**Background**

A rental firm hires out arc welding cells to small steel shops and needs a six-axis welding robot arm for them. Its units move between sites several times a year, are run by people new to robots, get driven into fixtures, and stand unplugged between hires. Cables hanging outside the forearm would catch on clamps and workpieces.

**Goals**

- Carry 10 kg at the torch mount, with its centre of mass up to 100 mm ahead of the mounting face and 50 mm off its axis.
- Reach 2010 mm from the turn axis to the wrist centre.
- Return to a taught point within ±0.1 mm.
- Turn half a circle each way, as work stands all round.
- Move the three main axes at 170°/s or more and the wrist axes at 360°/s or more.
- Carry the wire feeder, and keep the 45 mm thick torch cable package inside the arm from feeder to torch.
- Carry 350 A of welding current at 60% duty.
- Know its position after weeks unplugged.
- Let the firm's mechanics change any motor on site with hand tools.

**Constraints**

- 1,500 a year. A middle-priced product: downtime costs the firm more than a small saving.
- At most 310 kg, moved by workshop crane.
- Floor plates have four M16 anchors on a 335 mm square.
- Torch mounts have a 74 mm centring recess, eight M4 screws and a 4 mm dowel on a 62 mm circle.
- The control cabinet exists: 200 V three-phase, 2 kW on average.
- ISO 10218-1: mechanical stops on the main axes must hold at full load, speed and extension.
- Weld spatter and grinding dust.
- The maker is a machine builder with a foundry and a machine shop. Its milling machine has well under a metre of travel; longer pieces go on a slower long table. The foundry sets at most twelve chills in a mould.

## Design

**Two metres of reach, and what it loads**

I put the shoulder 150 mm ahead of the turn axis and 505 mm above the floor, make the lower arm 760 mm long, and set the wrist centre 1082 mm ahead of the elbow and 200 mm above it. Stretched out, that gives 150 + 760 + √(1082² + 200²) = 2010 mm. The 200 mm rise lets the forearm's bore run straight back over the elbow joint to the feeder.

With the arm stretched level, I estimate the moments from the masses and their centres: lower arm 49 kg at 0.36 m, elbow 37 kg at 0.76 m, forearm 18 kg at 1.4 m, wrist 3.5 kg at 1.86 m and load 10 kg at 2.06 m. That is about 960 N·m at the shoulder. The elbow holds about 300 N·m.

A parallel link would bring the elbow motor down beside the shoulder, but its rod and lever limit how far the arm folds. A shoulder drive rated at 1225 N·m carries the load without link or balancer, so I build a plain serial arm.

The three main joints use cycloidal reducers, whose own bearings carry the arm:

| Axis | Motor | Ratio | Rated / peak torque | Speed at top rpm |
|---|---|---|---|---|
| Turn | 1.5 kW | 134.75 | 770 / 2000 N·m | 5000 × 6 / 134.75 = 223°/s |
| Shoulder | 2.5 kW | 161 | 1225 / 3000 N·m | 5500 × 6 / 161 = 205°/s |
| Elbow | 1 kW | 141 | 412 / 900 N·m | 5000 × 6 / 141 = 213°/s |

I rate them a little lower, at 197, 190 and 210°/s. With the arm level and the shoulder at peak torque, I estimate 3400 N·m of tilt on the turn reducer, which allows 3920; with the arm upright the tilt is higher, and the controller must limit the torque there. With the arm out over a corner of the foot, the worst anchor then sees about 3400 / 0.474 = 7 kN, which is little beside the 970 × 157 = 152 kN proof load of a class 12.9 M16.

**A 50 mm hole through three wrist axes**

The 45 mm cable package sets the wrist. I keep 50 mm clear all the way: a guide tube in the forearm, then a hollow ring gear and tool flange.

For the roll, a hollow strain wave unit with a 56 mm bore fits in the elbow casing, driven by a 30 to 50 tooth belt. For the bend, a small solid unit sits in the fork's right tip, beside the bore, with its motor back at the fork's root.

The twist is the hard one. The same kind of hollow unit is 160 mm across its flange, and the wrist housing is only 130. So I go round the bore with gears: a belt in the left prong (22 to 72), a bevel pair on the bend axis (15 to 30), then a 17-tooth pinion driving a ring of 103. That makes 39.7:1. The price is gear play, which a reducer would not have. An eccentric sleeve closes the ring gear's mesh, and shims set the bevels.

The load's centre lies √(200² + 50²) = 206 mm from the wrist centre, so it asks 98 N × 0.206 m = 20 N·m, plus about 2 for the wrist itself. The bend drive gives 29 and the roll 40. The twist needs 98 × 0.05 = 5 N·m and has 12.

At the tool flange, the 50 bore and the 74 pilot leave a face 12 wide. M4 threads on the 62 circle lie in its middle, with 4 mm of metal on each side.

**Stopping after half a turn, not before it**

A fixed peg 16 wide would meet a dog 24 wide (8 + 12) / 217 rad = 5° short of half a turn. So the dog on the head pushes a finger along a rod, 24 mm either way, and the stop comes about 1° past half a turn.

Peak drive torque presses there with 2000 / 0.217 = 9.2 kN. In a crash, a soft steel tube on the finger should fold at about 40 kN over 26 mm and take 1040 J. I estimate 930 J in the stretched, loaded arm at full speed. The tube is then scrap. The stop block's bolts come from below, so renewing it is a workshop job, and the turn axis must be zeroed again.

Shoulder and elbow stop on 32 mm steel pins in urethane sleeves. The shoulder's worst contact has a lever of 149 mm: 3000 / 0.149 = 20 kN, which bends the pin at 20,000 × 25 / 3200 = 156 MPa. C45 yields at 305 MPa or more, so it holds that. The elbow's worst contact has a lever of only 46 mm, and 900 / 0.046 = 20 kN again.

**Iron below, aluminium above**

Base, turning head and lower arm are sand-cast ductile iron, about 2.3 times as stiff as aluminium. Weight there is cheap: the whole lower arm with its reducer parts makes 170 of the shoulder's 960 N·m. From the elbow outward every kilogram counts, so those castings are A356. The elbow casing is sand cast. Forearm, fork, wrist housing and the cast covers come from gravity dies, which 1,500 a year will pay for. All of them need draft, and stock on the faces that are cut.

The lower arm is 980 mm long and goes on the long table. Both joint seats are cut in one clamping, so that the axes stay parallel. The head may need all twelve chills, which leaves the foundry no margin; their number has to be worked out before the pattern is made. I want the first castings sectioned at the shoulder hub's heel and at the roots of the prongs.

**Cables that twist**

Motor and welding cables rise through a tube on the turn axis, inside acetal liners with a 60 mm bore. They stand upright for 280 mm under their tie, so half a turn is 180 / 0.28 = 640° a metre. I run them there as loose, greased cores, each twisting by itself. The gas hose is the doubtful one: if its maker allows less than 640° a metre, it needs a swivel.

The welding cable is eight cores of 10 mm². 350 A at 60% duty heats like 350 × √0.6 = 271 A, or 3.4 A/mm². It climbs the lower arm under clamps to the feeder. The wrist motors' wires wind loosely round the roll shaft's waist and have a harness of their own, which unplugs under the elbow's cover.

**Building and mending it**

The turn reducer goes into the head and the head on to the base; the stop slides in from behind. Turn motor, shoulder drive and lower arm follow. The elbow is built on a bench with its reducer and the roll drive, then bolted on. The wrist wires are taped to the bare guide tube before forearm and fork slide over them. The wrist is then pinned between the prongs by its reducer on one side and a bearing spigot on the other.

Four screws hold each main motor from outside; the wrist motors lie behind the side covers. The brakes are inside the motors, so the arm must be propped before any motor but the turn's comes out.

**Against the brief**

The model that follows still lacks what I ask for under Torch package, Feeder, Crane and Stops, and it can't be released until all of that is in.

- Load of 10 kg: met for holding at every axis, by the torques above. The life of the twist gears is to be tested.
- Reach: met, 2010 mm.
- Repeatability of ±0.1 mm: to be tested. Wear in the twist gears will need resetting.
- Half a turn each way: met, with 1° over.
- Speeds: met, at 190°/s for the slowest main axis and 410°/s for the slowest wrist axis.
- Torch package inside: met for room, 50 mm clear for 45. Between the fork's prongs it lies open: that stretch needs a flexible cover, or the buyer's word that the prongs guard it enough, which I have yet to ask for. Its life in the bend is to be tested.
- Feeder: met for carrying, on the elbow; missed for touch. Its frame, feed rolls and brass outlet block are live while welding, and nothing covers them. They need an insulating cover, which over the block comes off only with a tool. Its shape has to be worked out round the knobs, the gas hose and the welding cable, which comes in on the side where the lower arm swings past.
- 350 A at 60%: sized for it; the heating of the bundle is to be tested.
- Position memory: absolute encoders with a lithium cell in the connector box. The cell's life is to be tested.
- Motor change with hand tools: met, with the arm propped and the axis zeroed again afterwards. The roll motor's belt can be reached only with the feeder off.
- Mass: met, about 280 kg against 310.
- Crane: missed. The head has two M12 eyebolt threads, and with much of the arm above two eyes the robot can roll over. It needs three, set well round its centre of mass; their places and the lifting pose have to be worked out, and how it hangs is then to be tested.
- Floor plate and torch mounts: met, with four 18 mm holes on a 335 mm square, and a 74 mm pilot with eight M4 threads and a 4 mm dowel hole on 62 mm.
- Cabinet: motors are wound for 200 V. Their ratings add up to 5.7 kW but never run together for long; the 2 kW average is to be tested.
- Stops: missed. All hold the drives' peak torque, but all fall short in a crash at full speed. Crash energy is to be tested on all three. The turn has only a tenth in hand, and none if its motor still pushes, which adds 9.2 kN × 26 mm = 240 J. So its tube needs a thicker wall, to fold at more than 1170 / 26 = 45 kN. As the dog pushes 37.5 mm beside the rod's axis, finger, rod and block must be checked for that force and for its 45 × 37.5 = 1690 N·m. The shoulder brings ½ × 118 × 3.32² = 650 J: even squeezed through its whole 15.5 mm, the sleeve passes on about 2 × 650 / 15.5 = 84 kN, and at 660 MPa the pin bends. The elbow brings ½ × 28 × 3.67² = 190 J, and its motor 19.6 kN × 15.5 mm = 300 J if it still pushes; 2 × 490 / 15.5 = 63 kN bends that pin too, at 490 MPa. Both need a buffer with more travel, sized with the motor still pushing, and a pin and boss to match. None of these energies counts the spinning rotors yet; tube and buffers must be sized with them.
- Spatter and dust: joints have lip seals and covers; to be tested.
- Driven into fixtures: not shown. The blow on the wrist's gears and reducers has to be worked out, and from it whether the torch needs a breakaway mount.
- Cost: not costed; parts, dies and labour have to be priced at 1,500 a year.

design.py (build123d, millimetres) builds the pieces and their assembly, and ends with product, the parts list, where each made piece names the folder of its shop programs. Its other words: bodies: what moves as one, the first standing still; joins: how the copies of a body hold; joints: a tree, each at 0 in the pose drawn; after: joints that move first; stops: copies that meet at the end of a range; couples: gears, screws, belts and cables; followers: pushed along until they touch; cables: drawn only; order: each copy with the way it comes from, and how far; show: about six seconds of the product at work; stands: false if it is held, hung or bolted down; mounted: what a wall, door or bench holds; pushed: stays until it is moved on; carries: the load of its use; yearly: how many are made in a year; spec: the ratings, loads, sizes and flows of such a product; drives: what moves each axis; tools: tool points with their payload; harnesses: wires and cables with their ends, holds and runs, cut to length. Part 1 of 6:

FILE: design.py
"""Six-axis arc welding robot with a hollow upper arm and wrist: 10 kg payload, 2010 mm reach."""

import math
from bisect import bisect
from collections import namedtuple
from functools import cache
from itertools import accumulate

from build123d import *


# ---------------------------------------------------------------- Axes and pose
SHOULDER_X, SHOULDER_Z, LOWER_ARM, ELBOW_RISE, UPPER_ARM, FLANGE_X = 150, 505, 760, 200, 1082, 100
POSE = {"turn": 20, "shoulder": -35.5, "elbow": -15.5, "roll": 0, "bend": -90, "twist": 0}
RANGE = {"turn": (-180, 180), "shoulder": (-105, 155), "elbow": (-86, 160), "roll": (-150, 150), "bend": (-135, 90), "twist": (-210, 210)}

# Each link has a frame of its own: x forward, y along the pitch axes, the origin on its joint.
BASE = Location()
HEAD = Rot(0, 0, POSE["turn"])
LOWER = HEAD * Pos(SHOULDER_X, 0, SHOULDER_Z) * Rot(0, POSE["shoulder"], 0)
ELBOW = LOWER * Pos(0, 0, LOWER_ARM) * Rot(0, -POSE["elbow"], 0)
UPPER = ELBOW * Pos(0, 0, ELBOW_RISE)
WRIST = UPPER * Pos(UPPER_ARM, 0, 0) * Rot(0, -POSE["bend"], 0)
CENTRE, SHOULDER, ARM_TOP, ROLL_LINE, FORK_TIP = (0, 0), (SHOULDER_X, SHOULDER_Z), (0, LOWER_ARM), (0, ELBOW_RISE), (UPPER_ARM, 0)

# ---------------------------------------------------------------- General sizes
STOCK, LIGHT_STOCK, DRAFT, LEAD_IN, EDGE_BREAK = 3, 2, 1.5, 0.8, 0.5
SEAM = 0.3  # the widest line of the flowing bodies, beside the parting
PILOT_PLAY, SEAT_PLAY, BOND_PLAY, RUN_PLAY = 0.04, 0.02, 0.03, 0.1  # off the shaft: pilots, close seats, seats with retaining compound, running faces
PRESS, WARM_PRESS = 0.012, 0.05  # bearing seats: k5 to m5 on shafts, K7 to M7 in housings; P7 in aluminium, still tight at 60 C
NIP = 0.15  # what a cap stands off its face when it meets the bearing ring that it clamps
PITCH = {3: 0.5, 4: 0.7, 5: 0.8, 6: 1, 8: 1.25, 10: 1.5, 12: 1.75, 16: 2}
CLEAR = {3: 3.4, 4: 4.5, 5: 5.5, 6: 6.6, 8: 9, 10: 11, 12: 13.5, 16: 18}
CAP_HEAD = {3: (5.5, 2.5), 4: (7, 3), 5: (8.5, 4), 6: (10, 5), 8: (13, 6), 10: (16, 8), 12: (18, 10), 16: (24, 14)}  # head, key
BUTTON_HEAD = {3: (5.7, 1.65, 2), 4: (7.6, 2.2, 2.5), 5: (9.5, 2.75, 3)}  # head, height, key
ORING_CORD, ORING_GROOVE = 2, (1.6, 2.7)  # groove: depth, width
PLUG_D, PLUG_PITCH, PLUG_LENGTH = 10, 1, 8  # grease plugs, DIN 908 and DIN 906, M10 x 1


def polar(radius, angle, about=CENTRE):
    return about[0] + radius * math.cos(math.radians(angle)), about[1] + radius * math.sin(math.radians(angle))


def ring(count, circle, first=0, about=CENTRE):
    """Evenly spaced places on a bolt circle of that diameter."""
    return tuple(polar(circle / 2, first + 360 * k / count, about) for k in range(count))


def grid(us, vs):
    return [(u, v) for u in us for v in vs]


def moved(places, to, angle=0):
    return [polar(math.hypot(*p), angle + math.degrees(math.atan2(p[1], p[0])), to) for p in places]


# An outline is a list of (u, v, radius): circles joined by their tangents, anticlockwise; a negative radius is a hollow.
def disc(d, about=CENTRE):
    return [(*about, d / 2)]


def oblong(u0, v0, u1, v1, r):
    return [(u0 + r, v0 + r, r), (u1 - r, v0 + r, r), (u1 - r, v1 - r, r), (u0 + r, v1 - r, r)]


def square(side, r, about=CENTRE):
    return oblong(about[0] - side / 2, about[1] - side / 2, about[0] + side / 2, about[1] + side / 2, r)


def grown(outline, by):
    return [(u, v, r + by) for u, v, r in outline]


# ---------------------------------------------------------------- Bought drives (catalogue sizes)
# Cycloidal reducers; heights count from the carrier's output face toward the motor.
Cycloid = namedtuple("Cycloid", "flange pilot carrier carrier_h case_z flange_z case_bolt case_holes carrier_bolt carrier_holes bore dowel", defaults=[None])
TURN_RV = Cycloid(250, 210, 170, 70, (9, 68), (25, 50), 10, ring(12, 232, 15), 12, ring(9, 135), 72, polar(52, 20))
SHOULDER_RV = Cycloid(221, 182, 150, 64, (7, 62), (22, 42), 10, ring(16, 202, 11.25), 10,
                      [polar(r, web + a) for web in (45, 165, 285) for r, a in ((62, -27), (62, -9), (62, 9), (62, 27), (41, -14), (41, 14))], 26, polar(51, 45))
ELBOW_RV = Cycloid(159, 130, 108, 52, (7, 53), (18, 34), 6, ring(16, 145, 11.25), 10, ring(9, 80), 22)
CARRIER_DOWEL_D, CARRIER_DOWEL_L, CARRIER_DOWEL_SEAT = 8, 16, 10  # clocks a carrier whose grease passage lies off its axis
# Servo motors; the flange face is the origin, and the shaft points along +z.
Servo = namedtuple("Servo", "side length flange_t pilot pilot_h bolt holes shaft shoulder shaft_end key end_bolt")
MAIN_SERVO = Servo(130, 0, 12, 110, 5, 8, ring(4, 145, 45), 22, 5.5, 40, 6, 5)
TURN_SERVO, SHOULDER_SERVO, ELBOW_SERVO = (MAIN_SERVO._replace(length=n) for n in (215, 245, 195))
ROLL_SERVO = Servo(60, 115, 6, 50, 3, 4, ring(4, 70, 45), 14, 13, 24, 5, 4)
WRIST_SERVO = Servo(40, 112, 7, 30, 2.5, 3, ring(4, 46, 45), 8, 7.5, 18.5, 2, 3)
KEY_RISE = {2: 1, 3: 1.4, 5: 2.3, 6: 2.8}  # depth of the hub's keyway, DIN 6885

# ---------------------------------------------------------------- Gearing
TURN_MODULE, TURN_PINION, TURN_WHEEL, TURN_STAGE = 2, 24, 88, 36.75
Planetary = namedtuple("Planetary", "module sun planet count first width pins")
SHOULDER_GEARS, ELBOW_GEARS = Planetary(1, 18, 72, 3, -15, 12, 40), Planetary(0.8, 18, 63, 2, 0, 10, 40)
GEAR_SLEEVE_D, GEAR_SLEEVE_L, GEAR_NECK_L, BACKLASH = 35, 39, 20, 0.06  # the hob runs out in the neck
FINE_BACKLASH = 0.01  # off each tooth of the wrist's gears, which are lapped in pairs after hardening; the lapping is left out
Belt = namedtuple("Belt", "pitch line back groove_r groove_depth tip_r")
HTD_5M, HTD_3M, BELT_W = Belt(5, 0.57, 1.5, 1.6, 2.2, 0.45), Belt(3, 0.38, 1.2, 0.9, 1.3, 0.3), 9
PULLEY_W, PULLEY_RIM = 10, 1.5
ROLL_TEETH, BEND_TEETH, TWIST_TEETH = (30, 50), (24, 24), (22, 72)
ROLL_SPAN, BEND_SPAN, TWIST_SPAN = 91.1, 310, 262.9  # belts 385-5M, 740-5M and 669-3M
ROLL_STAGE, BEND_STAGE = 50, 80
BEVEL_MODULE, BEVEL_PINION, BEVEL_WHEEL, BEVEL_FACE = 1, 15, 30, 5.5
RING_MODULE, RING_PINION, RING_WHEEL = 0.8, 17, 103
TURN_MOTOR_AT = (0, TURN_MODULE * (TURN_PINION + TURN_WHEEL) / 2)
PINION_AT = (RING_MODULE * (RING_PINION + RING_WHEEL) / 2, 0)

# ---------------------------------------------------------------- Base
FOOT, FOOT_H, FOOT_PAD, FOOT_WEB, FOOT_WEB_H, ANCHOR_SQUARE = 375, 22, 84, 362, 17, 335
DRUM_D, DRUM_H, DRUM_WALL = 378, 165, 13
TUNNEL_X, TUNNEL_W, TUNNEL_H, TUNNEL_WALL = -270, 280, 138, 12
FLOOR_Z, TURN_SEAT_Z, PILOT_DEPTH, BOTTOM_RECESS = 68, 88, 5, 7
ANCHORS = grid(*[(-ANCHOR_SQUARE / 2, ANCHOR_SQUARE / 2)] * 2)
FOOT_DOWELS = [(172, 130), (-130, -172)]  # two holes 12 H7 in the sole locate the robot
BOTTOM_PLATE = [(0, 0, 180), (-134, 152, -20), (-250, 120, 12), (-250, -120, 12), (-134, -152, -20)]
BOTTOM_SCREWS = [*(polar(170, a) for a in (-100, -35, 35, 100)), (-249, 119), (-249, -119)]
BOX_W, BOX_Z, BOX_DEPTH, BOX_T, GASKET_T, GASKET_GAP = 274, (6, 136), 53, 2, 2, 1.6
BOX_SCREWS = grid((-119, 119), (26, 116))
SPACER_D, SPACER_WALL, SPACER_L = 10, 2, BOX_DEPTH - BOX_T + GASKET_GAP
TERMINAL_AT, TERMINAL_PLATE, TERMINAL_Y = (-182, 58), 58, -137
TERMINAL_SCREWS = ring(4, 62, 45, TERMINAL_AT)
TUBE_D, TUBE_BORE, TUBE_FLANGE, TUBE_FLANGE_T, TUBE_SCREWS = 70, 64, 98, 4, ring(3, 85, 60)
STOP_Z, STOP_X, STOP_W, STOP_H, STOP_BACK_W, STOP_FLANK, STOP_EDGE = 140, (-296, -232), 196, 74, 124, 12, 3
STOP_SCREWS, STOP_DOWELS, STOP_DOWEL_D, STOP_DOWEL_L = grid((-246,), (-74, 74)), grid((-246,), (-50, 50)), 12, 24
STOP_DOWEL_PLAY = 0.05  # the dowels are tight in the stop block only, and slip through the base
FINGER_Z, FINGER_W, FINGER_H, FINGER_X, FINGER_TRAVEL, FINGER_ROD = 177, 46, 48, (-276, -233), 24, 25
FINGER_NOSE_W, FINGER_NOSE_X, FINGER_TOE_X, FINGER_TOE_Z, FINGER_BUSH = 16, -218, -205, 165, (FINGER_ROD, 28, 40)  # the toe reaches under the head's skirt
TURN_BUFFER_D, TURN_BUFFER_WALL, TURN_BUFFER_L, SLOT_R = 35, 2, 40, 6.5
BOX_WINDOW, TERMINAL_HOLE_D = oblong(-106, 18, 106, 121, 12), 46
BASE_PLUG, OUTLET_Z, OUTLET_Y, BASE_EARTH = polar(78, 100), 79, 186, polar(83, 220)
SUPPORT_T, SUPPORT_HOLES, SUPPORT_TIE, POST_HOLES = 2.5, [(0, 0), (14, 0)], 44, [(0, -8), (0, 8)]
BASE_SUPPORT, BASE_SUPPORT_Z = ((-118, 0), 180), 54  # place and bearing

# ---------------------------------------------------------------- Turning head
SKIRT_D, SKIRT_Z, HEAD_D, HEAD_Z, TUB_Z, TURN_MOTOR_Z, ROOF = 430, (168, 184), 374, 262, 219, 222, 10
DOG_Z, SKIRT_BLEND = (154, 187), 8
TURN_CASE_Z = TURN_SEAT_Z + TURN_RV.flange_z[1]
WHEEL_Z, GEAR_ROOM_Z = (180, 196), 200
PINION_BOSS_D, PINION_FLOOR_Z, PINION_FLOOR_T = 80, WHEEL_Z[0] - 10, 10  # a boss under the skirt closes the turn pinion's grease room
RING_RELIEF_D, RING_RELIEF, TUBE_SEAL, TUBE_SEAL_Z, SEAL_BOSS_D = 94, 1, (TUBE_D, 80, 6), 218, 104  # the centre bearing stops by its outer ring only, and the seal on a shoulder
HEAD_FRONT, HEAD_FRONT_Z = [(0, 0, 183), (*polar(153, 70), 30), (*polar(153, -70), 30)], 286
MOTOR_BULGE = oblong(-88, 60, 88, 200, 34)
TUB = [(-145, -32, 20), (100, -32, 20), (100, 95, 20), (53, 165, 25), (-53, 165, 25), (-122, 75, 25)]
DUCT, DUCT_Y = [(-60, 195, 18), (92, 195, 18), (92, 270, 18), (22, 272, 32), (-60, 262, 18)], -197
LOOP_TIE, LOOP_SLOPE, TIE_MOUNT, TIE_MOUNT_FLOOR = (73, 258), 65, (16, 22, 9.5), 3  # a tie behind the welding cable keeps its loop over the stop block
BLISTER, BLISTER_Y = oblong(-48, 236, 56, 320, 36), -128
REAR_BLOCK_X, REAR_BLOCK_Y, REAR_BLOCK_Z = -207, (-96, 30), 264
REAR_BLOCK = oblong(REAR_BLOCK_X, 176, -110, 269, 14)
# Rows: z, x from, x to, y from, y to, fullness (left, right), parting.
TOWER = [(z, x0, x1, -66, y1, (3.2, 6), SEAM) for z, x0, x1, y1 in (
    (230, -98, 176, 140), (300, -92, 187, 138), (345, -68, 208, 128), (380, -50, 230, 118), (430, -30, 262, 100), (475, -2, 282, 80), (641, 14, 286, 72))]
HUB_D, HUB_Y, ARM_Y, CARRIER_Y, HUB_BACK_Y, WELL_Y = 272, -69, -72, -77, 28, -52
LUG_Z, LUG_EYE, REAR_EYE = 665, (165, -18), (-191, 6)  # the robot is lifted by two M12 eyebolts here
LUG = oblong(128, 600, 202, LUG_Z, 6)
MOTOR_BAY = [(*SHOULDER, 108), (60, 665, 12), (-120, 665, 12), (-120, 285, 12), (105, 300, 25)]
CABLE_WELL = [(-125, 252, 12), (125, 265, 25), (150, 335, 22), (*SHOULDER, -140), (-125, 470, 12)]
SHOULDER_MOTOR_Y, ELBOW_MOTOR_Y = 68, 54
SLEEVE_EXIT, SLEEVE_SLOPE, SLEEVE_HOLE_D = (70, -155, 282), 60, 60
CENTRE_POST, EXIT_POST, EXIT_POST_Z = ((-56, 0), 0), ((84, -98), -90), 290
REAR_CLAMP_AT, HOSE_CLAMP_AT, HOSE_CLAMP_ANGLE, CLAMP_PITCH, HOSE_BRACKET_T = (-156, -77), (-132, -170), -42, 48, 4
HOSE_BRACKET_SCREWS = ring(2, CLAMP_PITCH, 180, REAR_CLAMP_AT)
TURN_PLUG, SHOULDER_OUTLETS, DRAINS = (-76, 46), ring(2, 162, 0, SHOULDER), [(-142, -22), (-130, 70), (-76, 135), (79, 132)]
# End stops: a steel pin in a urethane sleeve. The lower arm's meets two lands on the tower, the elbow's the lower arm's edges, within a degree past the range
Stop = namedtuple("Stop", "radius bearing")
SHOULDER_STOP, ELBOW_STOP, OVERRUN, LAND_BEARINGS = Stop(212, 87.5), Stop(130, 39.5), 1, (-36, 156)
STOP_PIN_D, STOP_PIN_SEAT, STOP_PIN_BOLT_Z, STOP_BOSS_D, BUFFER_D, BUFFER_L = 32, 32, 24, 54, 63, 40
SHOULDER_PIN, ELBOW_PIN = polar(*SHOULDER_STOP), polar(*ELBOW_STOP)
# Zeroing: at each axis's zero a gauge pin, or a bridge with two, enters a reamed hole on both sides of the joint
TURN_ZERO, SHOULDER_ZERO, ELBOW_ZERO, ROLL_ZERO_X, BEND_ZERO, TWIST_ZERO = (0, 207), polar(122, 135), polar(88, 240), (280, 308), (42, 0), polar(52, 90)

# ---------------------------------------------------------------- Lower arm
ARM_PARTING, ARM_INNER_Y, ARM_WALL, ARM_HUB_R, ARM_TOP_R = -96, -76, 8, 130, 90
ARM = [(z, x0, x1, y0, ARM_INNER_Y, 5, ARM_PARTING) for z, x0, x1, y0 in (
    (-130, -130, 130, -122), (50, -122, 119, -122), (100, -117, 94, -122), (140, -117, 72, -130), (190, -119, 49, -168), (240, -120, 32, -200),
    (300, -122, 22, -202), (400, -124, 18, -202), (500, -124, 21, -200), (555, -119, 29, -170), (615, -99, 42, -131), (690, -91, 64, -121), (850, -90, 90, -120))]
ARM_ROOM = [(100, -117, 80, -122, ARM_INNER_Y, 5, ARM_PARTING), *ARM[3:11], (674, -92, 52, -122, ARM_INNER_Y, 5, ARM_PARTING)]
ARM_WINDOWS = [[(-36, 160, 33), (-44, 208, 33)], [(-48, 538, 33), (-38, 596, 33)]]
CLAMPS, CLAMP_Y, CLAMP_W, HOSE_D = [(-42, 262), (-48, 484)], -204, 24, 20.5
SLEEVE_Y, TIE_BAR_Y, TIE_Z = -162, (-135, -125), (284, 462)
CORE_WINDOW_D = 74
DISH_Y, BOLT_SEAT_Y, SHOULDER_DISH_D, ELBOW_DISH_D = -108, -97, 186, 128
SEAT_RELIEF_D = 56  # the carriers bear on a ring round their bolts
ARM_ZEROS = [SHOULDER_ZERO, (ELBOW_ZERO[0], LOWER_ARM + ELBOW_ZERO[1])]
ARM_EARTH_Y = TIE_BAR_Y[1] - 2  # on the lower tie bar
SHOULDER_INLET, ELBOW_INLET = polar(62, -15), ARM_TOP

# ---------------------------------------------------------------- Elbow casing, its covers and the roll drive
LEG, LEG_Y, LEG_EDGE = [(0, 0, 100), (20, -14, 86), (248, 142, 34), (190, 190, 34), (136, 112, -12)], (-66, 43), 26
LEG_ROOM = [(122, 20, 20), (222, 120, 20), (198, 135, 18), (150, 106, -14), (98, 76, 16)]
LEG_WINDOW, LEG_WINDOW_D = (126, 48), 40
# Rows: x, z from, z to, -y from, -y to, fullness (right, left), parting.
CASING = [(129, 98, 308, -108, 96, (3, 4.5), SEAM), (190, 98, 308, -108, 96, (3, 4.5), SEAM), (274, 108, 300, -96, 94, (3, 3.2), SEAM)]
CHAMBER = [(179, 116, 299, -99, 87, (3, 4.4), SEAM), (215, 116, 296, -94, 86, (3, 3.6), SEAM), (256, 120, 289, -85, 83, (3, 3.1), SEAM)]
CASING_X, NOSE_X, NOSE_D, FEEDER_PAD_Z = 135, 285, 146, 102
ROLL_FLANGE_D, ROLL_BODY_D, ROLL_OUTPUT_D, ROLL_INPUT_D, ROLL_BORE = 160, 138, 100, 74, 56
ROLL_INPUT_X, ROLL_INPUT_PILOT, ROLL_FLANGE_X, ROLL_OUTPUT_X = 131, 59, (142, 152), 177
ROLL_CASE_HOLES, ROLL_OUTPUT_HOLES, ROLL_INPUT_HOLES = ring(12, 149, 15), ring(6, 78, 30), ring(4, 64, 45)
SPOOL_D, SPOOL_R, SPOOL_FLANGE_T, JOURNAL_X, JOURNAL_D, ROLL_BEARING_X = 62, 2.5, 8, 258, 100, 262
ROLL_FLOAT = 1  # the shaft's shoulder stands clear of its bearing: only the reducer locates it along the axis
WIRE_HOLE, WIRE_HOLE_D = (-39.5, 0), 16
COVER_SEAT_Y, COVER_Y, HOOD_Y, HOOD_ANGLE, COVER_WALL = -100, -160, -168, 40, 4.5
HARNESS_COVER, HOOD = oblong(138, 140, 278, 276, 34), [(*polar(-63, HOOD_ANGLE, (176, 174)), 37), (176, 174, 37)]
COVER_SCREWS, COVER_WINDOW = [(258, 160), (258, 256), (158, 256)], oblong(184, 148, 246, 248, 14)
ROLL_MOTOR_ANGLE, BELT_HOUSING_X, BELT_FLANGE_D, BELT_FLANGE_T, BELT_WALL = 45, 108, 192, 7, 7
ROLL_MOTOR_AT = polar(ROLL_SPAN, ROLL_MOTOR_ANGLE)
BELT_HOUSING_SCREWS = [polar(88, a) for a in (-5, 95, 160, 225, 290)]
ROLL_PLATE_T, ROLL_PLATE_SLOTS, ROLL_SLIDE = 5, grid((72, 92), (-36, 36)), (5, 1)  # slots: along and across the belt; the motor slides in and out
ROLL_PLATE_SCREWS = moved(ROLL_PLATE_SLOTS, CENTRE, ROLL_MOTOR_ANGLE)
BELT_WINDOW_D, BELT_COVER_T, BELT_COVER_SCREWS = 96, 3, ring(4, 106)
FEEDER_BOLTS = grid((-14, 44), (-22, 18))
ELBOW_OUTLET, ELBOW_OUTLET_X = (-15, 0), -97
COVER_SUPPORTS = [((170, 168), 220), ((160, 212), 0)]

# ---------------------------------------------------------------- Upper arm and fork
ARM_ROOT_X, ROOT_D, ROOT_T, ROOT_PILOT, FORK_X, NECK_T = 301, 144, 14, 104, 705, 15
TUBE = [(x, z0, z1, -w, w, n, SEAM) for x, z0, z1, w, n in (
    (305, -70, 68, 55, 2.2), (355, -70, 71, 51, 2.3), (425, -49, 72, 48, 2.6), (530, -47, 72, 47, 2.7), (635, -45, 71, 47, 2.7), (665, -50, 72, 50, 2.9), (694, -60, 75, 59, 3.4))]
TUBE_ROOM = [(x, z0, z1, -w, w, n, SEAM) for x, z0, z1, w, n in (
    (270, -49, 49, 49, 2), (308, -49, 49, 48, 2), (355, -56, 60, 44, 2.1), (425, -42, 66, 42, 2.5), (530, -41, 66, 41, 2.7), (635, -39, 65, 41, 2.7), (735, -38, 64, 38, 2.4))]
ROOT_BOLTS = [polar(61, side + a) for side in (0, 180) for a in (-30, -10, 10, 30)]
NECK = [(-39, -38, 24), (0, -39.2, 24), (39, -38, 24), (35, 49, 28), (0, 50.1, 28), (-35, 49, 28)]
NECK_BOLTS, NECK_DOWELS = grid((-46, 46), (-45, 58)), grid((-53, 53), (8,))
# Both dowels are pressed into the upper arm. The fork slips on: a round hole places it, and a slot that points at this hole clocks it
NECK_DOWEL_D, NECK_DOWEL_DEPTH, NECK_SLOT_TRAVEL = 6, 9, 2
NECK_SLOT = [(*at, (NECK_DOWEL_D + PILOT_PLAY) / 2) for at in ring(2, NECK_SLOT_TRAVEL, 0, NECK_DOWELS[1])]
GUIDE_D, GUIDE_STOCK_D, BORE, GUIDE_X = 54, 56, 50, (104, 717)
PRONG = [(736, 10, 24), (815, -62, -70), (*FORK_TIP, 52), (1064, 111, -60), (800, -51, 150), (736, 75, 24)]
PRONG_IN_Y, PRONG_FLOOR_Y, PRONG_Y, SIDE_COVER_Y, PRONG_RIM = 73, 80, 90, 107, 6
CHIN, CHIN_Y = [(718, -50, 10), (795, 22, 10), (718, 22, 10)], 60
FORK_GAP = [(900, -22, 38), (990, -33.5, 40), (1200, -63.5, 10), (1200, 63.5, 10), (990, 33.5, 40), (900, 22, 38)]
WRIST_MOTOR_Z = 54
BEND_MOTOR_AT, TWIST_MOTOR_AT = ((UPPER_ARM - math.sqrt(span**2 - WRIST_MOTOR_Z**2), WRIST_MOTOR_Z) for span in (BEND_SPAN, TWIST_SPAN))
NECK_POCKET, NECK_POCKET_Y, THROAT = [(740, 8, 14), (768, 13, 10)], 38, [(0, 0, 26), (0, -26, 33)]
MOTOR_ROOM, MOTOR_WINDOW = [(736, 39, 8), (847, 39, 8), (847, 78, 8), (736, 85, 8)], oblong(750, 31.5, 850, 76.5, 5)
PLATE_T, PLATE_EARS, FORK_WIRE_HOLE = 3, 28, (0, 50)
SIDE_SEAT_Y = 102
SIDE_SCREWS_NEAR = [(717, 9), (722, 87), (870, 82), (955, 64), (1056, 45), polar(46, -20, FORK_TIP), (1030, -30), (935, -10), (800, 14)]
BEND_FLANGE_D, BEND_BODY_D, BEND_OUTPUT_D, BEND_OUTPUT_Y, BEND_BOSS_Y, TIP_FLANGE_T = 74, 58, 44, -50, -54, 4
BEND_CASE_HOLES, BEND_OUTPUT_HOLES = ring(8, 66, 22.5), ring(8, 30)
SPIGOT_FLANGE_D, SPIGOT_D, SPIGOT_HOLES, SHIM_T, EAR_FLOAT = 66, 48, ring(6, 57), 0.5, 0.8

# ---------------------------------------------------------------- Wrist
WRIST_D, WRIST_X, NOSE_SEAT_X, NOSE_END_X, NOSE_PILOT = 130, (40, 64), 61, 89, 125
WRIST_PLAN = [(0, 0, WRIST_D / 2), (64, -24, 12), (64, 24, 12)]
EAR, EAR_IN_Y, EAR_Y = [(0, 0, 32), (56, -28, 8), (56, 28, 8)], 26.5, (-52, 72)
WRIST_PLUG, WRIST_PLUG_Z = (53, 0), 63
WRIST_INLET_X, GREASE_WAY = -31, (35.5, -16)  # grease goes in behind the bevel gears, on to the ring gear, and out at the screw
BEVEL_ROOM_D, END_CAP_D, EAR_SEAT_Y, GEAR_FLOOR_X, SLEEVE_X, SLEEVE_D = 44, 40, -32, 46, 21, 26
ECCENTRIC, SLEEVE_FLAT, SLEEVE_SCREW_L, SLEEVE_SCREWS = 0.4, 11, 12, ring(2, 9, 90, (33.5, PINION_AT[0]))
SLEEVE_SCREW_Z = ECCENTRIC + SLEEVE_FLAT + SLEEVE_SCREW_L
NOSE_SCREWS, RING_SCREWS, RING_X = ring(8, 111, 22.5), ring(8, 61), (50, 58)
B6816, B6820, B6807, B6900, CROSSED_ROLLER = (80, 100, 10), (100, 125, 13), (35, 47, 7), (10, 22, 6), (70, 100, 13)  # bearings: bore, outside, width
TOOL_DISC_D, TOOL_PILOT = 86, 74  # the pilot centres the tool
TOOL_CIRCLE = (BORE + TOOL_PILOT) / 2  # the tool's screws and dowel lie midway between bore and pilot, and end inside the seal's track
TOOL_HOLES, TOOL_DOWEL = ring(8, TOOL_CIRCLE, 22.5), polar(TOOL_CIRCLE / 2, 90)


# ================================================================ Sketches and features
def spot(axis, u, v, w):
    """The point at w along the axis and (u, v) across it: (y, z) on X, (x, z) on Y, (x, y) on Z."""
    return Vector({"X": (w, u, v), "Y": (u, w, v), "Z": (u, v, w)}[axis[-1]])


def way(side):
    return spot(side, 0, 0, -1 if side[0] == "-" else 1)


def on(side, at, w):
    """The place of a piece whose own z points to that side."""
    return Plane(spot(side, *at, w), spot(side, 1, 0, 0), way(side)).location


def corners(outline):
    """Each circle's arc: start, middle, end, radius and sweep."""
    normals = [math.degrees(math.atan2(b[1] - a[1], b[0] - a[0]) - math.acos(max(-1, min(1, (a[2] - b[2]) / math.dist(a[:2], b[:2])))))
               for a, b in zip(outline, outline[1:] + outline[:1])]
    arcs = []
    for (u, v, r), before, after in zip(outline, normals[-1:] + normals, normals):
        sweep = (after - before) % 360 if r >= 0 else -((before - after) % 360)
        arcs.append((*(polar(r, before + sweep * f, (u, v)) for f in (0, 0.5, 1)), r, sweep))
    return arcs


def sketch(axis, outline, w):
    """The face of an outline, square to the axis at w."""
    if len(outline) == 1:
        return Face(Wire.make_circle(outline[0][2], Plane(on(axis, outline[0][:2], w))))
    arcs, edges = corners(outline), []
    for arc, following in zip(arcs, arcs[1:] + arcs[:1]):
        start, middle, end, onward = (spot(axis, *p, w) for p in (*arc[:3], following[0]))
        straight = (onward - end).length > 1e-3
        if arc[3]:
            edges.append(Edge.make_three_point_arc(start, middle, end if straight else onward))
        if straight:
            edges.append(Edge.make_line(end, onward))
    return Face(Wire(edges))


def pad(axis, outline, w0, w1, draft=0, edge=0, mode=Mode.ADD):
    """Extrudes an outline from w0 to w1; it narrows by the draft, and its far edge is rounded."""
    face, along = sketch(axis, outline, w0), spot(axis, 0, 0, w1 - w0)
    solid = Solid.extrude(face, along)
    if draft:
        solid = solid.draft([f for f in solid.faces() if abs(f.normal_at().dot(along.normalized())) < 0.5], Plane(face.center(), z_dir=along), draft)
    if edge:
        solid = solid.fillet(edge, max(solid.faces(), key=lambda f: f.center().dot(along)).edges())
    add(solid, mode=mode)


def hollow(axis, outline, w0, w1, draft=0, edge=0):
    pad(axis, outline, w0, w1, draft, edge, Mode.SUBTRACT)


def rods(axis, places, d, w0, w1, mode=Mode.SUBTRACT):
    """A pattern of plain round holes, or of pins."""
    add([Solid.extrude(sketch(axis, disc(d, p), w0), spot(axis, 0, 0, w1 - w0)) for p in places], mode=mode)


def spun(profile, axis="Z", about=CENTRE):
    """The solid of a profile of (radius, w) turned about the axis."""
    face = Face(Wire.make_polygon([spot(axis, about[0] + r, about[1], w) for r, w in profile]))
    return Solid.revolve(face, 360, Axis(spot(axis, *about, 0), spot(axis, 0, 0, 1)))


def stepped(steps, inside=False):
    """A turned surface as (radius, w), from its start and each (diameter, end); the corners that stand out are chamfered."""
    points, start = [], steps[0]
    for d, end in steps[1:]:
        points += [(d / 2, start), (d / 2, end)]
        start = end
    sign, out = -1 if inside else 1, []
    for k, (r, w) in enumerate(points):
        beside = k + 1 if k % 2 else k - 1
        drop = sign * (r - points[beside][0]) if 0 <= beside < len(points) else 1
        c = 0 if drop <= 0.3 or r == 0 else 0.3 if drop < 2 or r < 10 else EDGE_BREAK
        pair = [(r - sign * c, w), (r, w - c if k % 2 else w + c)] if c else [(r, w)]
        out += pair[::-1] if k % 2 else pair
    return out


Turned = namedtuple("Turned", "outside inside", defaults=[None])


def turn(shape, axis="Z"):
    """Revolves a turned piece."""
    outside = stepped(shape.outside)
    inside = stepped(shape.inside, True) if shape.inside else [(0, outside[0][1]), (0, outside[-1][1])]
    add(spun(outside + inside[::-1], axis))


# Machined features. side: where the tool comes from; top and floor lie along that axis.
Facing = namedtuple("Facing", "name side outline top floor")
Pocket = namedtuple("Pocket", "name side outline top floor rim", defaults=[None])  # rim: only so wide a band holds metal
Bore = namedtuple("Bore", "name side at d top floor cored fit", defaults=[0, False])  # fit: H7 with a lead-in
Holes = namedtuple("Holes", "name side places d top floor kind pitch", defaults=["drill", None])  # drill, seat, tap, ream, or dowel: reamed down to the drill's cone


def tapped(name, side, places, d, top, depth, pitch=None):
    return Holes(name, side, places, d, top, top - depth * sum(way(side)), "tap", pitch or PITCH[d])


def moved_outline(outline, to, angle=0):
    return [(*at, corner[2]) for at, corner in zip(moved([corner[:2] for corner in outline], to, angle), outline)]


def machine(features):
    """Cuts the faces, pockets, bores and holes of a list."""
    for f in features:
        if isinstance(f, (Facing, Pocket)):
            hollow(f.side, f.outline, f.top, f.floor)
            continue
        out, r = sum(way(f.side)), f.d / 2
        wall = [(r, f.top), (r, f.floor), (0, f.floor)]
        if isinstance(f, Bore) and f.fit:
            wall[:1] = [(r + LEAD_IN, f.top), (r, f.top - out * LEAD_IN)]
        if isinstance(f, Holes) and f.kind in ("tap", "ream"):
            core, run_out = (r - f.pitch / 2, 2 * f.pitch) if f.kind == "tap" else (r - 0.1, 1)
            wall[2:] = [(core, f.floor), (core, f.floor - out * run_out), (0, f.floor - out * (run_out + core * math.tan(math.radians(20))))]
        if isinstance(f, Holes) and f.kind == "dowel":
            wall[2] = (0, f.floor - out * r / math.tan(math.radians(118 / 2)))
        add([spun([(0, f.top), *wall], f.side, p) for p in (f.places if isinstance(f, Holes) else [f.at])], mode=Mode.SUBTRACT, clean=False)


def tooth_flank(module, teeth, pitch_r, backlash):
    """One flank of an involute tooth, as (radius, half angle), from root to tip."""
    base, root, tip = pitch_r * math.cos(math.radians(20)), pitch_r - 1.25 * module, pitch_r + module
    involute = lambda r: math.tan(a := math.acos(min(base / r, 1))) - a
    low = max(base, root)
    radii = [root] * (root < base) + [low, (low + tip) / 2, tip]
    return [(r, math.degrees(math.pi / (2 * teeth) - backlash / (2 * pitch_r) + involute(pitch_r) - involute(r))) for r in radii]


def gear_face(module, teeth, w, axis="Z", backlash=BACKLASH):
    """The outline of a spur gear, 20 degrees, with its first tooth along u."""
    flank, edges = tooth_flank(module, teeth, module * teeth / 2, backlash), []
    for k in range(teeth):
        up, down, onward = ([spot(axis, *polar(r, 360 * n / teeth + s * a), w) for r, a in flank] for n, s in ((k, -1), (k, 1), (k + 1, -1)))
        edges += [Edge.make_line(*side[:2]) for side in (up, down) if len(flank) == 4]
        edges += [Edge.make_three_point_arc(*up[-3:]), Edge.make_line(up[-1], down[-1]), Edge.make_three_point_arc(*down[-3:]), Edge.make_line(down[0], onward[0])]
    return Face(Wire.combine(edges)[0])


def cut_teeth(module, teeth, w0, w1, axis="Z", backlash=BACKLASH):
    gaps = Face(sketch(axis, disc(module * (teeth + 4)), w0).outer_wire(), [gear_face(module, teeth, w0, axis, backlash).outer_wire()])
    add(Solid.extrude(gaps, spot(axis, 0, 0, w1 - w0)), mode=Mode.SUBTRACT)


# ================================================================ Lofted bodies
UPRIGHT = Plane((0, 0, 0), (0, 0, 1), (0, 1, 0))


def section(x, y0, y1, z0, z1, n, mid, slope, side):
    """The outline across X at x: y0 to y1 wide at height mid, z0 to z1 high. n: 2 an ellipse, 3 full, 6 nearly square; (above, below) if they differ. Both halves lean in from mid by slope, the draft."""
    y, half, edges = (y0 + y1) / 2, (y1 - y0) / 2, []
    for high, power in zip((z1 - mid, z0 - mid), n if isinstance(n, tuple) else (n, n)):
        if abs(high) < 1e-6:
            edges.append(Edge.make_line((x, y1, mid), (x, y0, mid)))
            continue
        lean = min(slope * abs(high), 0.6 * half)
        turns = [k * math.pi / 400 for k in range(401)]
        rise = [abs(math.sin(t)) ** (2 / power) if 0 < k < 400 else 0 for k, t in enumerate(turns)]
        fine = [Vector(x, y + (half - lean * r) * math.copysign(abs(math.cos(t)) ** (2 / power), math.cos(t)), mid + high * r) for t, r in zip(turns, rise)]
        run = [0, *accumulate((b - a).length for a, b in zip(fine, fine[1:]))]
        spots = [(bisect(run, s := run[-1] * k / 12) - 1, s) for k in range(1, 12)]
        points = [fine[0], *(fine[i] + (fine[i + 1] - fine[i]) * ((s - run[i]) / (run[i + 1] - run[i])) for i, s in spots), fine[-1]]
        ways = [Vector(0, -lean, way * high).normalized() * (run[-1] / 12) for way in (1, -1)]
        edges.append(Edge.make_spline(points, ways, parameters=list(range(13)), scale=False))
    return Wire([edges[side < 0], Edge.make_line((x, y0, mid), (x, y1, mid))] if side else edges)


def rounded(s, depth, how):
    """Rows that close the end s over depth: a "dome", a barrel about "y" or "z" (which narrows at its tip, for draft), or "flat" with an edge of that radius."""
    x, y0, y1, z0, z1, n, mid = s
    y, out = (y0 + y1) / 2, []
    for f in (0.12, 0.2, 0.3, 0.4, 0.5, 0.6, 0.7, 0.8, 0.87, 0.93, 0.97, 0.99, 1):
        fy, fz = {"dome": (f, f), "y": (1, f), "z": (f, 1 - (1 - f) ** 4 * 1.3), "flat": (1, 1)}[how]
        edge = abs(depth) * (1 - f) * (how == "flat")
        out.append((x + depth * (1 - math.sqrt(1 - f * f)), y + (y0 - y) * fy + edge, y + (y1 - y) * fy - edge, mid + (z0 - mid) * fz + edge, mid + (z1 - mid) * fz - edge, n, mid))
    return out


def even(rows):
    """Rows at even steps, on curves that pass through the given ones and never overshoot them: a loft through uneven sections bulges."""
    flat = [(*r[:5], *(r[5] if isinstance(r[5], tuple) else (r[5], r[5])), r[6]) for r in rows]
    steps = [math.hypot(b[0] - a[0], max(abs(v - u) for u, v in zip(a[1:5], b[1:5]))) for a, b in zip(flat, flat[1:])]
    rates = [[(v - u) / h for u, v in zip(a, b)] for a, b, h in zip(flat, flat[1:], steps)]
    slopes = [rates[0], *([2 * p * q / (p + q) if p * q > 0 else 0 for p, q in zip(a, b)] for a, b in zip(rates, rates[1:])), rates[-1]]
    out, count = [], min(max(round(sum(steps) / 15), 20), 40)
    for i in range(count):
        s, k = i * sum(steps) / (count - 1), 0
        while k < len(steps) - 1 and s > steps[k]:
            s, k = s - steps[k], k + 1
        t, h = s / steps[k], steps[k]
        r = [(1 + 2 * t) * (1 - t) ** 2 * a + t * (1 - t) ** 2 * h * p + t * t * (3 - 2 * t) * b + t * t * (t - 1) * h * q for a, b, p, q in zip(flat[k], flat[k + 1], slopes[k], slopes[k + 1])]
        out.append((*r[:5], (r[5], r[6]), r[7]))
    return out


def laid(rows, wall, start, end, past):
    rows = [(*r[:5], r[5] if len(r) > 5 else 2.5, r[6] if len(r) > 6 else (r[3] + r[4]) / 2) for r in rows]
    if wall:
        slope = lambda k, i: (rows[min(k + 1, len(rows) - 1)][i] - rows[max(k - 1, 0)][i]) / (rows[min(k + 1, len(rows) - 1)][0] - rows[max(k - 1, 0)][0])
        rows = [(r[0], *(r[i] + wall * math.hypot(1, slope(k, i)) * (1 if i % 2 else -1) for i in range(1, 5)), *r[5:]) for k, r in enumerate(rows)]
    for way, how in ((1, start), (-1, end)):
        first, rest = (rows[0], rows[1:]) if way > 0 else (rows[-1], rows[-2::-1])
        first = (first[0] + way * (wall if how else -past * bool(wall)), *first[1:])
        rows = ((rounded(first, way * max(how[0] - wall, 1), how[1]) if how else [first]) + rest)[::way]
    return even(rows)


def body(rows, wall=0.0, start=None, end=None, side=0, past=1.0, draft=1.5, at=Plane.XY):
    """A smooth solid along X through rows (x, y0, y1, z0, z1, n, mid); n and mid may be left off; mid = z0 (a flat bottom) is for solid bodies with square or dome ends only.
    start, end: (depth, "dome", "y", "z" or "flat") closes that end inside the first or last x, round or with an edge radius, and the next row lies further in than depth; None cuts it square and leaves it open.
    With wall: the room inside, which runs past an open end. side: 1 or -1 gives only what lies above or below mid; a room then reaches 1 past it, so that a half shell is the one less the other. at: where X, Y and Z lie."""
    rows = [(*r[:6], r[6] - side * bool(wall)) for r in laid(rows, wall, start, end, past)]
    near = [(rows[max(k - 1, 0)], rows[min(k + 1, len(rows) - 1)]) for k in range(len(rows))]
    steep = [min(math.hypot(1, max(abs(b[1] - a[1]), abs(b[2] - a[2])) / (b[0] - a[0])), 4) for a, b in near]
    return Solid.make_loft([at * section(*r, math.tan(math.radians(draft)) * s, side) for r, s in zip(rows, steep)])


# ================================================================ Outer shapes of the castings, with their machining stock
def end_stock(x, sign, half=76):
    """Trims the stock on an end face to a ridge at the parting, for draft."""
    near, ridge, far = x + sign * LIGHT_STOCK, x + sign * (LIGHT_STOCK + half / 40), x + sign * 10
    hollow("Z", [(near, half, 0), (ridge, 0, 0), (near, -half, 0), (far, -half, 0), (far, half, 0)][::sign], -90, 320)


@cache
def base_skin():
    with BuildPart() as skin:
        pad("Z", disc(DRUM_D), -STOCK, DRUM_H, 1.2, 4)
        pad("Z", square(FOOT_WEB, 20), -STOCK, FOOT_WEB_H, 3, 3)
        for corner in grid(*[((FOOT_PAD - FOOT) / 2, (FOOT - FOOT_PAD) / 2)] * 2):
            pad("Z", square(FOOT_PAD, 10, corner), -STOCK, FOOT_H + 2, 2, 3)
        pad("Z", oblong(TUNNEL_X - 5, -TUNNEL_W / 2, -60, TUNNEL_W / 2, 8), -STOCK, TUNNEL_H, 1.1, 4)
        pad("Z", oblong(TUNNEL_X + 2, -STOP_W / 2 - 3, STOP_X[1] + 3, STOP_W / 2 + 3, 6), TUNNEL_H - 5, STOP_Z + STOCK, 3)
    return skin.part


@cache
def head_skin():
    skirt, drum, boss = SKIRT_D / 2, HEAD_D / 2, TURN_RV.flange / 2 + 4
    with BuildPart() as tower:
        add(body(TOWER, end=(HUB_D / 2, "z"), at=UPRIGHT))
        hollow("Y", MOTOR_BAY, 150, HUB_BACK_Y, 2, 6)
        hollow("Y", CABLE_WELL, 151, WELL_Y, 1.2, 5)
    with BuildPart() as skin:
        add(spun([(0, TURN_CASE_Z - STOCK), (boss, TURN_CASE_Z - STOCK), (boss + 1, SKIRT_Z[0]), (skirt, SKIRT_Z[0]), (skirt, SKIRT_Z[1]), (drum - 10, SKIRT_Z[1] + 8), (0, SKIRT_Z[1] + 8)]))
        fillet([e for e in skin.edges().filter_by(GeomType.CIRCLE) if e.radius == skirt], 4)
        pad("Z", disc(HEAD_D), SKIRT_Z[1], HEAD_Z, 1, 8)
        fillet(min(skin.edges().filter_by(GeomType.CIRCLE), key=lambda e: abs(e.radius - drum)), SKIRT_BLEND)
        pad("Z", HEAD_FRONT, SKIRT_Z[1], HEAD_FRONT_Z, 0.5, 14)
        pad("Z", MOTOR_BULGE, SKIRT_Z[1], HEAD_Z, 1, 6)
        pad("Y", DUCT, 0, DUCT_Y, 1.1, 10)
        pad("Y", BLISTER, 0, BLISTER_Y, DRAFT, 30)
        for y in REAR_BLOCK_Y:
            pad("Y", REAR_BLOCK, 0, y, 1.1, 10)
        pad("Z", disc(SKIRT_D + 1), 0, SHOULDER_Z, mode=Mode.INTERSECT)
        for y in (-12, 12):  # the stop dog
            pad("Y", oblong(skirt - 20, DOG_Z[0], skirt + 14, DOG_Z[1], 5), 0, y, 2, 3)
        add(tower.part)
        pad("Y", disc(HUB_D - 6, SHOULDER), 0, HUB_Y - STOCK, 1.1)
        pad("Y", square(SHOULDER_SERVO.side + 6, 16, SHOULDER), HUB_BACK_Y - 4, SHOULDER_MOTOR_Y + STOCK, 2)
        for y in (-56, 20):
            pad("Y", LUG, 0, y, DRAFT, 4)
        for end, bearing in zip(RANGE["shoulder"], LAND_BEARINGS):  # the lands that the shoulder's buffer meets
            buffer = polar(SHOULDER_STOP.radius, SHOULDER_STOP.bearing - end - math.copysign(OVERRUN, end), SHOULDER)
            for y in (-62, 10):
                pad("Y", moved_outline(oblong(BUFFER_D / 2, -19, BUFFER_D / 2 + 34, 19, 6), buffer, bearing), 0, y, 1.1, 4)
    return skin.part


@cache
def lower_arm_skin():
    with BuildPart() as skin:
        add(body(ARM, start=(ARM_HUB_R, "z"), end=(ARM_TOP_R, "z"), at=UPRIGHT))
        for at, d, dish in ((CENTRE, 2 * ARM_HUB_R - 24, SHOULDER_DISH_D), (ARM_TOP, 2 * ARM_TOP_R - 16, ELBOW_DISH_D)):
            pad("Y", disc(d, at), ARM_PARTING, ARM_Y + STOCK, 3)
            hollow("Y", disc(dish + 14, at), DISH_Y - 24, DISH_Y, 25, 8)
        pad("Y", disc(STOP_BOSS_D + 2, SHOULDER_PIN), ARM_PARTING, ARM_Y + STOCK, 3)
        for at, (u, v) in ((CENTRE, SHOULDER_ZERO), (ARM_TOP, ELBOW_ZERO)):
            pad("Y", moved_outline([(u, v, 7), (0.85 * u, 0.85 * v, 7)], at), ARM_PARTING, ARM_Y + STOCK, DRAFT)
        for u, v in CLAMPS:
            pad("Y", oblong(u - 36, v - 15, u + 36, v + 15, 6), CLAMP_Y + 12, CLAMP_Y - 2, 5)
    return skin.part

@cache
def elbow_skin():
    with BuildPart() as casing:
        add(body(CASING, end=(22, "flat"), at=Plane.XZ))
        pad("X", disc(NOSE_D, ROLL_LINE), 240, NOSE_X + 5)
        end_stock(CASING_X, -1, 110)
        end_stock(NOSE_X, 1)
    with BuildPart() as skin:
        for y in LEG_Y:
            pad("Y", LEG, 0, y, DRAFT, LEG_EDGE)
        pad("Y", disc(190), 0, HUB_Y - LIGHT_STOCK, DRAFT)
        pad("Y", disc(STOP_BOSS_D + 2, ELBOW_PIN), 0, HUB_Y - LIGHT_STOCK, 1.1)
        pad("Y", disc(STOP_BOSS_D + 2, ELBOW_PIN), 0, 10, 3, 6)
        hollow("X", disc(BELT_FLANGE_D + 4, ROLL_LINE), 60, CASING_X - 6)  # the stop's boss leaves the way to the roll drive free
        pad("Y", square(ELBOW_SERVO.side + 8, 18), 0, ELBOW_MOTOR_Y + LIGHT_STOCK, 2)
        for y in (-36, 32):
            pad("Y", oblong(-28, 80, 58, FEEDER_PAD_Z + 3, 5), 0, y, 2)
        add(casing.part)
        pad("Y", grown(HARNESS_COVER, 2.5), 0, COVER_SEAT_Y - LIGHT_STOCK, DRAFT)
    return skin.part


@cache
def harness_cover_skin():
    with BuildPart() as skin:
        pad("Y", HARNESS_COVER, COVER_SEAT_Y + LIGHT_STOCK, COVER_Y, 3, 20)
        pad("Y", HOOD, COVER_SEAT_Y + LIGHT_STOCK, HOOD_Y, 2, 32)
        hollow("Y", [(*p, 0) for p in moved([(-60, -50), (2.5, -50), (2.5, 50), (-60, 50)], HOOD[0], HOOD_ANGLE)], HOOD_Y - 1, COVER_SEAT_Y + 4, 2)
    return skin.part


BELT_DISH = [(0, 0, 64), (*ROLL_MOTOR_AT, 42)]


@cache
def belt_housing_skin():
    with BuildPart() as skin:
        pad("X", disc(BELT_FLANGE_D), CASING_X + LIGHT_STOCK, CASING_X - BELT_FLANGE_T - 1, 3, 2)
        pad("X", BELT_DISH, CASING_X + LIGHT_STOCK, BELT_HOUSING_X - LIGHT_STOCK, 2, 3)
    return skin.part


@cache
def upper_arm_skin():
    with BuildPart() as skin:
        add(body(TUBE, at=Plane.XZ))
        pad("X", disc(ROOT_D), ARM_ROOT_X - 5, ARM_ROOT_X + ROOT_T + 12, DRAFT, 8)
        pad("X", NECK, FORK_X + 5, FORK_X - NECK_T - 2, DRAFT, 4)
        end_stock(ARM_ROOT_X, -1)
        end_stock(FORK_X, 1)
    return skin.part


PRONG_TAPER = PRONG_Y * math.tan(math.radians(1.1))


@cache
def fork_block():
    """The fork before its gap is cored out."""
    with BuildPart() as skin:
        for s in (-1, 1):
            pad("Y", grown(PRONG, PRONG_TAPER), 0, s * (PRONG_Y + LIGHT_STOCK), 1.1)
            pad("Y", CHIN, 0, s * CHIN_Y, DRAFT, 7)
        pad("X", NECK, FORK_X - 5, FORK_X + 20, DRAFT, 4)
        end_stock(FORK_X, -1)
    return skin.part


@cache
def fork_skin():
    with BuildPart() as skin:
        add(fork_block())
        hollow("Z", FORK_GAP, -80, 120)
        pad("Y", disc(BEND_FLANGE_D + 2, FORK_TIP), -PRONG_FLOOR_Y, BEND_BOSS_Y, DRAFT, 2)
        hollow("X", THROAT, GUIDE_X[1], 880)
    return skin.part


@cache
def side_cover_skin():
    with BuildPart() as skin:
        pad("Y", PRONG, PRONG_Y - 1, SIDE_COVER_Y, 3, 6)
    return skin.part


@cache
def wrist_skin():
    front = WRIST_X[1] + LIGHT_STOCK
    with BuildPart() as skin:
        pad("Y", EAR, -80, 80)
        hollow("Z", [(-40, -90, 0), (front, -90, 0), (front, EAR_Y[0] - 5, 0), (-40, EAR_Y[0] - LIGHT_STOCK, 0)], -50, 50)
        hollow("Z", [(-40, -EAR_IN_Y - 1.5, 1), (WRIST_X[0] - 4, 5 - EAR_IN_Y, 4), (WRIST_X[0] - 4, EAR_IN_Y - 5, 4), (-40, EAR_IN_Y + 1.5, 1)], -50, 50)
        pad("X", disc(160), WRIST_X[0], front)
        pad("X", WRIST_PLAN, front, -40, DRAFT, mode=Mode.INTERSECT)
    return skin.part


# ================================================================ Castings: cores and machining
def plug_holes(name, side, places, top, seat, through):
    return [Holes(name + " seat", side, places, 16, top, seat, "seat"), Holes(name, side, places, PLUG_D - PLUG_PITCH, seat, through),
            tapped(name + " thread", side, places, PLUG_D, seat, PLUG_LENGTH + 2, PLUG_PITCH)]


def stop_pin_seat(side, at, face):
    out = sum(way(side))
    return [Bore("Stop boss", side, at, STOP_BOSS_D + 4, face + out * (STOCK + 1), face), Bore("Stop pin seat", side, at, STOP_PIN_D, face, face - out * STOP_PIN_SEAT, 0, True),
            tapped("Stop pin bolt", side, [at], 8, face - out * STOP_PIN_SEAT, 16)]


def pitch_joint_seats(rv, at, motor_y, face, zero):
    """What the shoulder and the elbow share: the seats of reducer, input seal and motor, and the zeroing hole."""
    seat = CARRIER_Y + rv.flange_z[1]
    return [Bore("Hub face", "-Y", at, face, HUB_Y - 4, HUB_Y, rv.flange - 6),
            Bore("Reducer well", "-Y", at, rv.flange + 3, HUB_Y, seat, rv.pilot - 10),
            Bore("Reducer pilot", "-Y", at, rv.pilot, seat, CARRIER_Y + rv.case_z[1] + 2, rv.pilot - 14, True),
            Holes("Zeroing hole", "-Y", moved([zero], at), 6, HUB_Y, HUB_Y + 10, "ream"),
            tapped("Reducer bolts", "-Y", moved(rv.case_holes, at), rv.case_bolt, seat, 2 * rv.case_bolt + 4),
            Facing("Motor face", "+Y", square(MAIN_SERVO.side + 10, 0, at), motor_y + 4, motor_y),
            Bore("Motor pilot", "+Y", at, MAIN_SERVO.pilot, motor_y, motor_y - 7, 40, True),
            Bore("Input seal seat", "+Y", at, 50, motor_y - 7, motor_y - 38, 40, True),
            tapped("Motor bolts", "+Y", moved(MAIN_SERVO.holes, at), MAIN_SERVO.bolt, motor_y, 21)]


def pitch_joint_room(rv, at, motor_y):
    well, pilot, seat, end = rv.flange / 2 - 1.5, rv.pilot / 2 - 3, CARRIER_Y + rv.flange_z[1] - STOCK, motor_y - 56
    return spun([(0, HUB_Y - 30), (well, HUB_Y - 30), (well - 1, seat), (pilot, seat), (pilot - 1, end - 4), (pilot - 5, end), (21, end), (20, motor_y + 25), (0, motor_y + 25)], "Y", at)


@cache
def base_core():
    inner, wall, hub = TUNNEL_W / 2 - TUNNEL_WALL, DRUM_D / 2 - DRUM_WALL, TURN_RV.carrier / 2
    with BuildPart() as core:
        pad("Z", [(TUNNEL_X + 22, 11.5 - inner, 12), (-160, 11.5 - inner, 12), (0, 0, 8 - DRUM_D / 2), (-160, inner - 11.5, 12), (TUNNEL_X + 22, inner - 11.5, 12)],
            -STOCK, TUNNEL_H - TUNNEL_WALL, 1.1, 5)
        add(spun([(0, -STOCK), (wall, -STOCK), (wall - 2, FLOOR_Z - 8), (wall - 4, FLOOR_Z - 4), (wall - 9, FLOOR_Z - 2), (hub, FLOOR_Z + 2), (0, FLOOR_Z + 2)]))
        pad("Z", oblong(TUNNEL_X + 30, -inner, -90, inner, 12), -STOCK, FLOOR_Z + 1, DRAFT, 6)
        hollow("Z", disc(TURN_RV.carrier + 10), FLOOR_Z + 3, FLOOR_Z - STOCK, 10)
        hollow("Z", oblong(-146, -16, -104, 16, 8), FLOOR_Z + 3, BASE_SUPPORT_Z - STOCK, 3)
        for x, y in BOTTOM_SCREWS:  # the two rear bosses fill the tunnel's corners
            boss = disc(30, (x, y)) if x > -wall else square(60, 15, (x - 15, y + math.copysign(15, y)))
            hollow("Z", boss, TUNNEL_H, -STOCK - 1, DRAFT)
        pad("X", BOX_WINDOW, TUNNEL_X + 40, TUNNEL_X - 12)
        pad("Y", disc(TERMINAL_HOLE_D, TERMINAL_AT), TERMINAL_Y + 22, TERMINAL_Y)
        pad("Y", square(TERMINAL_PLATE + 6, 6, TERMINAL_AT), TERMINAL_Y, TERMINAL_Y - 10)
        pad("Z", disc(TUBE_D - 2 * STOCK), FLOOR_Z - 6, TURN_SEAT_Z + 30, 2)
    return core.part


@cache
def base_shell():
    """The floor under the turn reducer is a shallow cone."""
    wall, hub, floor = DRUM_D / 2 - DRUM_WALL - 2, TURN_RV.carrier / 2, TURN_SEAT_Z - 4
    with BuildPart() as shell:
        add(base_skin())
        add(spun([(0, floor), (hub, floor), (wall - 9, floor - 4), (wall - 4, floor - 2), (wall - 2, floor + 3), (wall, DRUM_H), (0, DRUM_H)]), mode=Mode.SUBTRACT)
        pad("Z", disc(TURN_RV.carrier + 26), floor - 2, TURN_SEAT_Z + PILOT_DEPTH + 1, 10)
        pad("Z", oblong(BASE_PLUG[0] - 12, hub, BASE_PLUG[0] + 12, wall + 6, 2), floor - 6, OUTLET_Z + 10, 5)  # a rib over the grease passage
        hollow("Z", disc(TURN_RV.carrier - 2 * STOCK), TURN_SEAT_Z + PILOT_DEPTH + 1, TURN_SEAT_Z + STOCK, 10)
    return shell.part
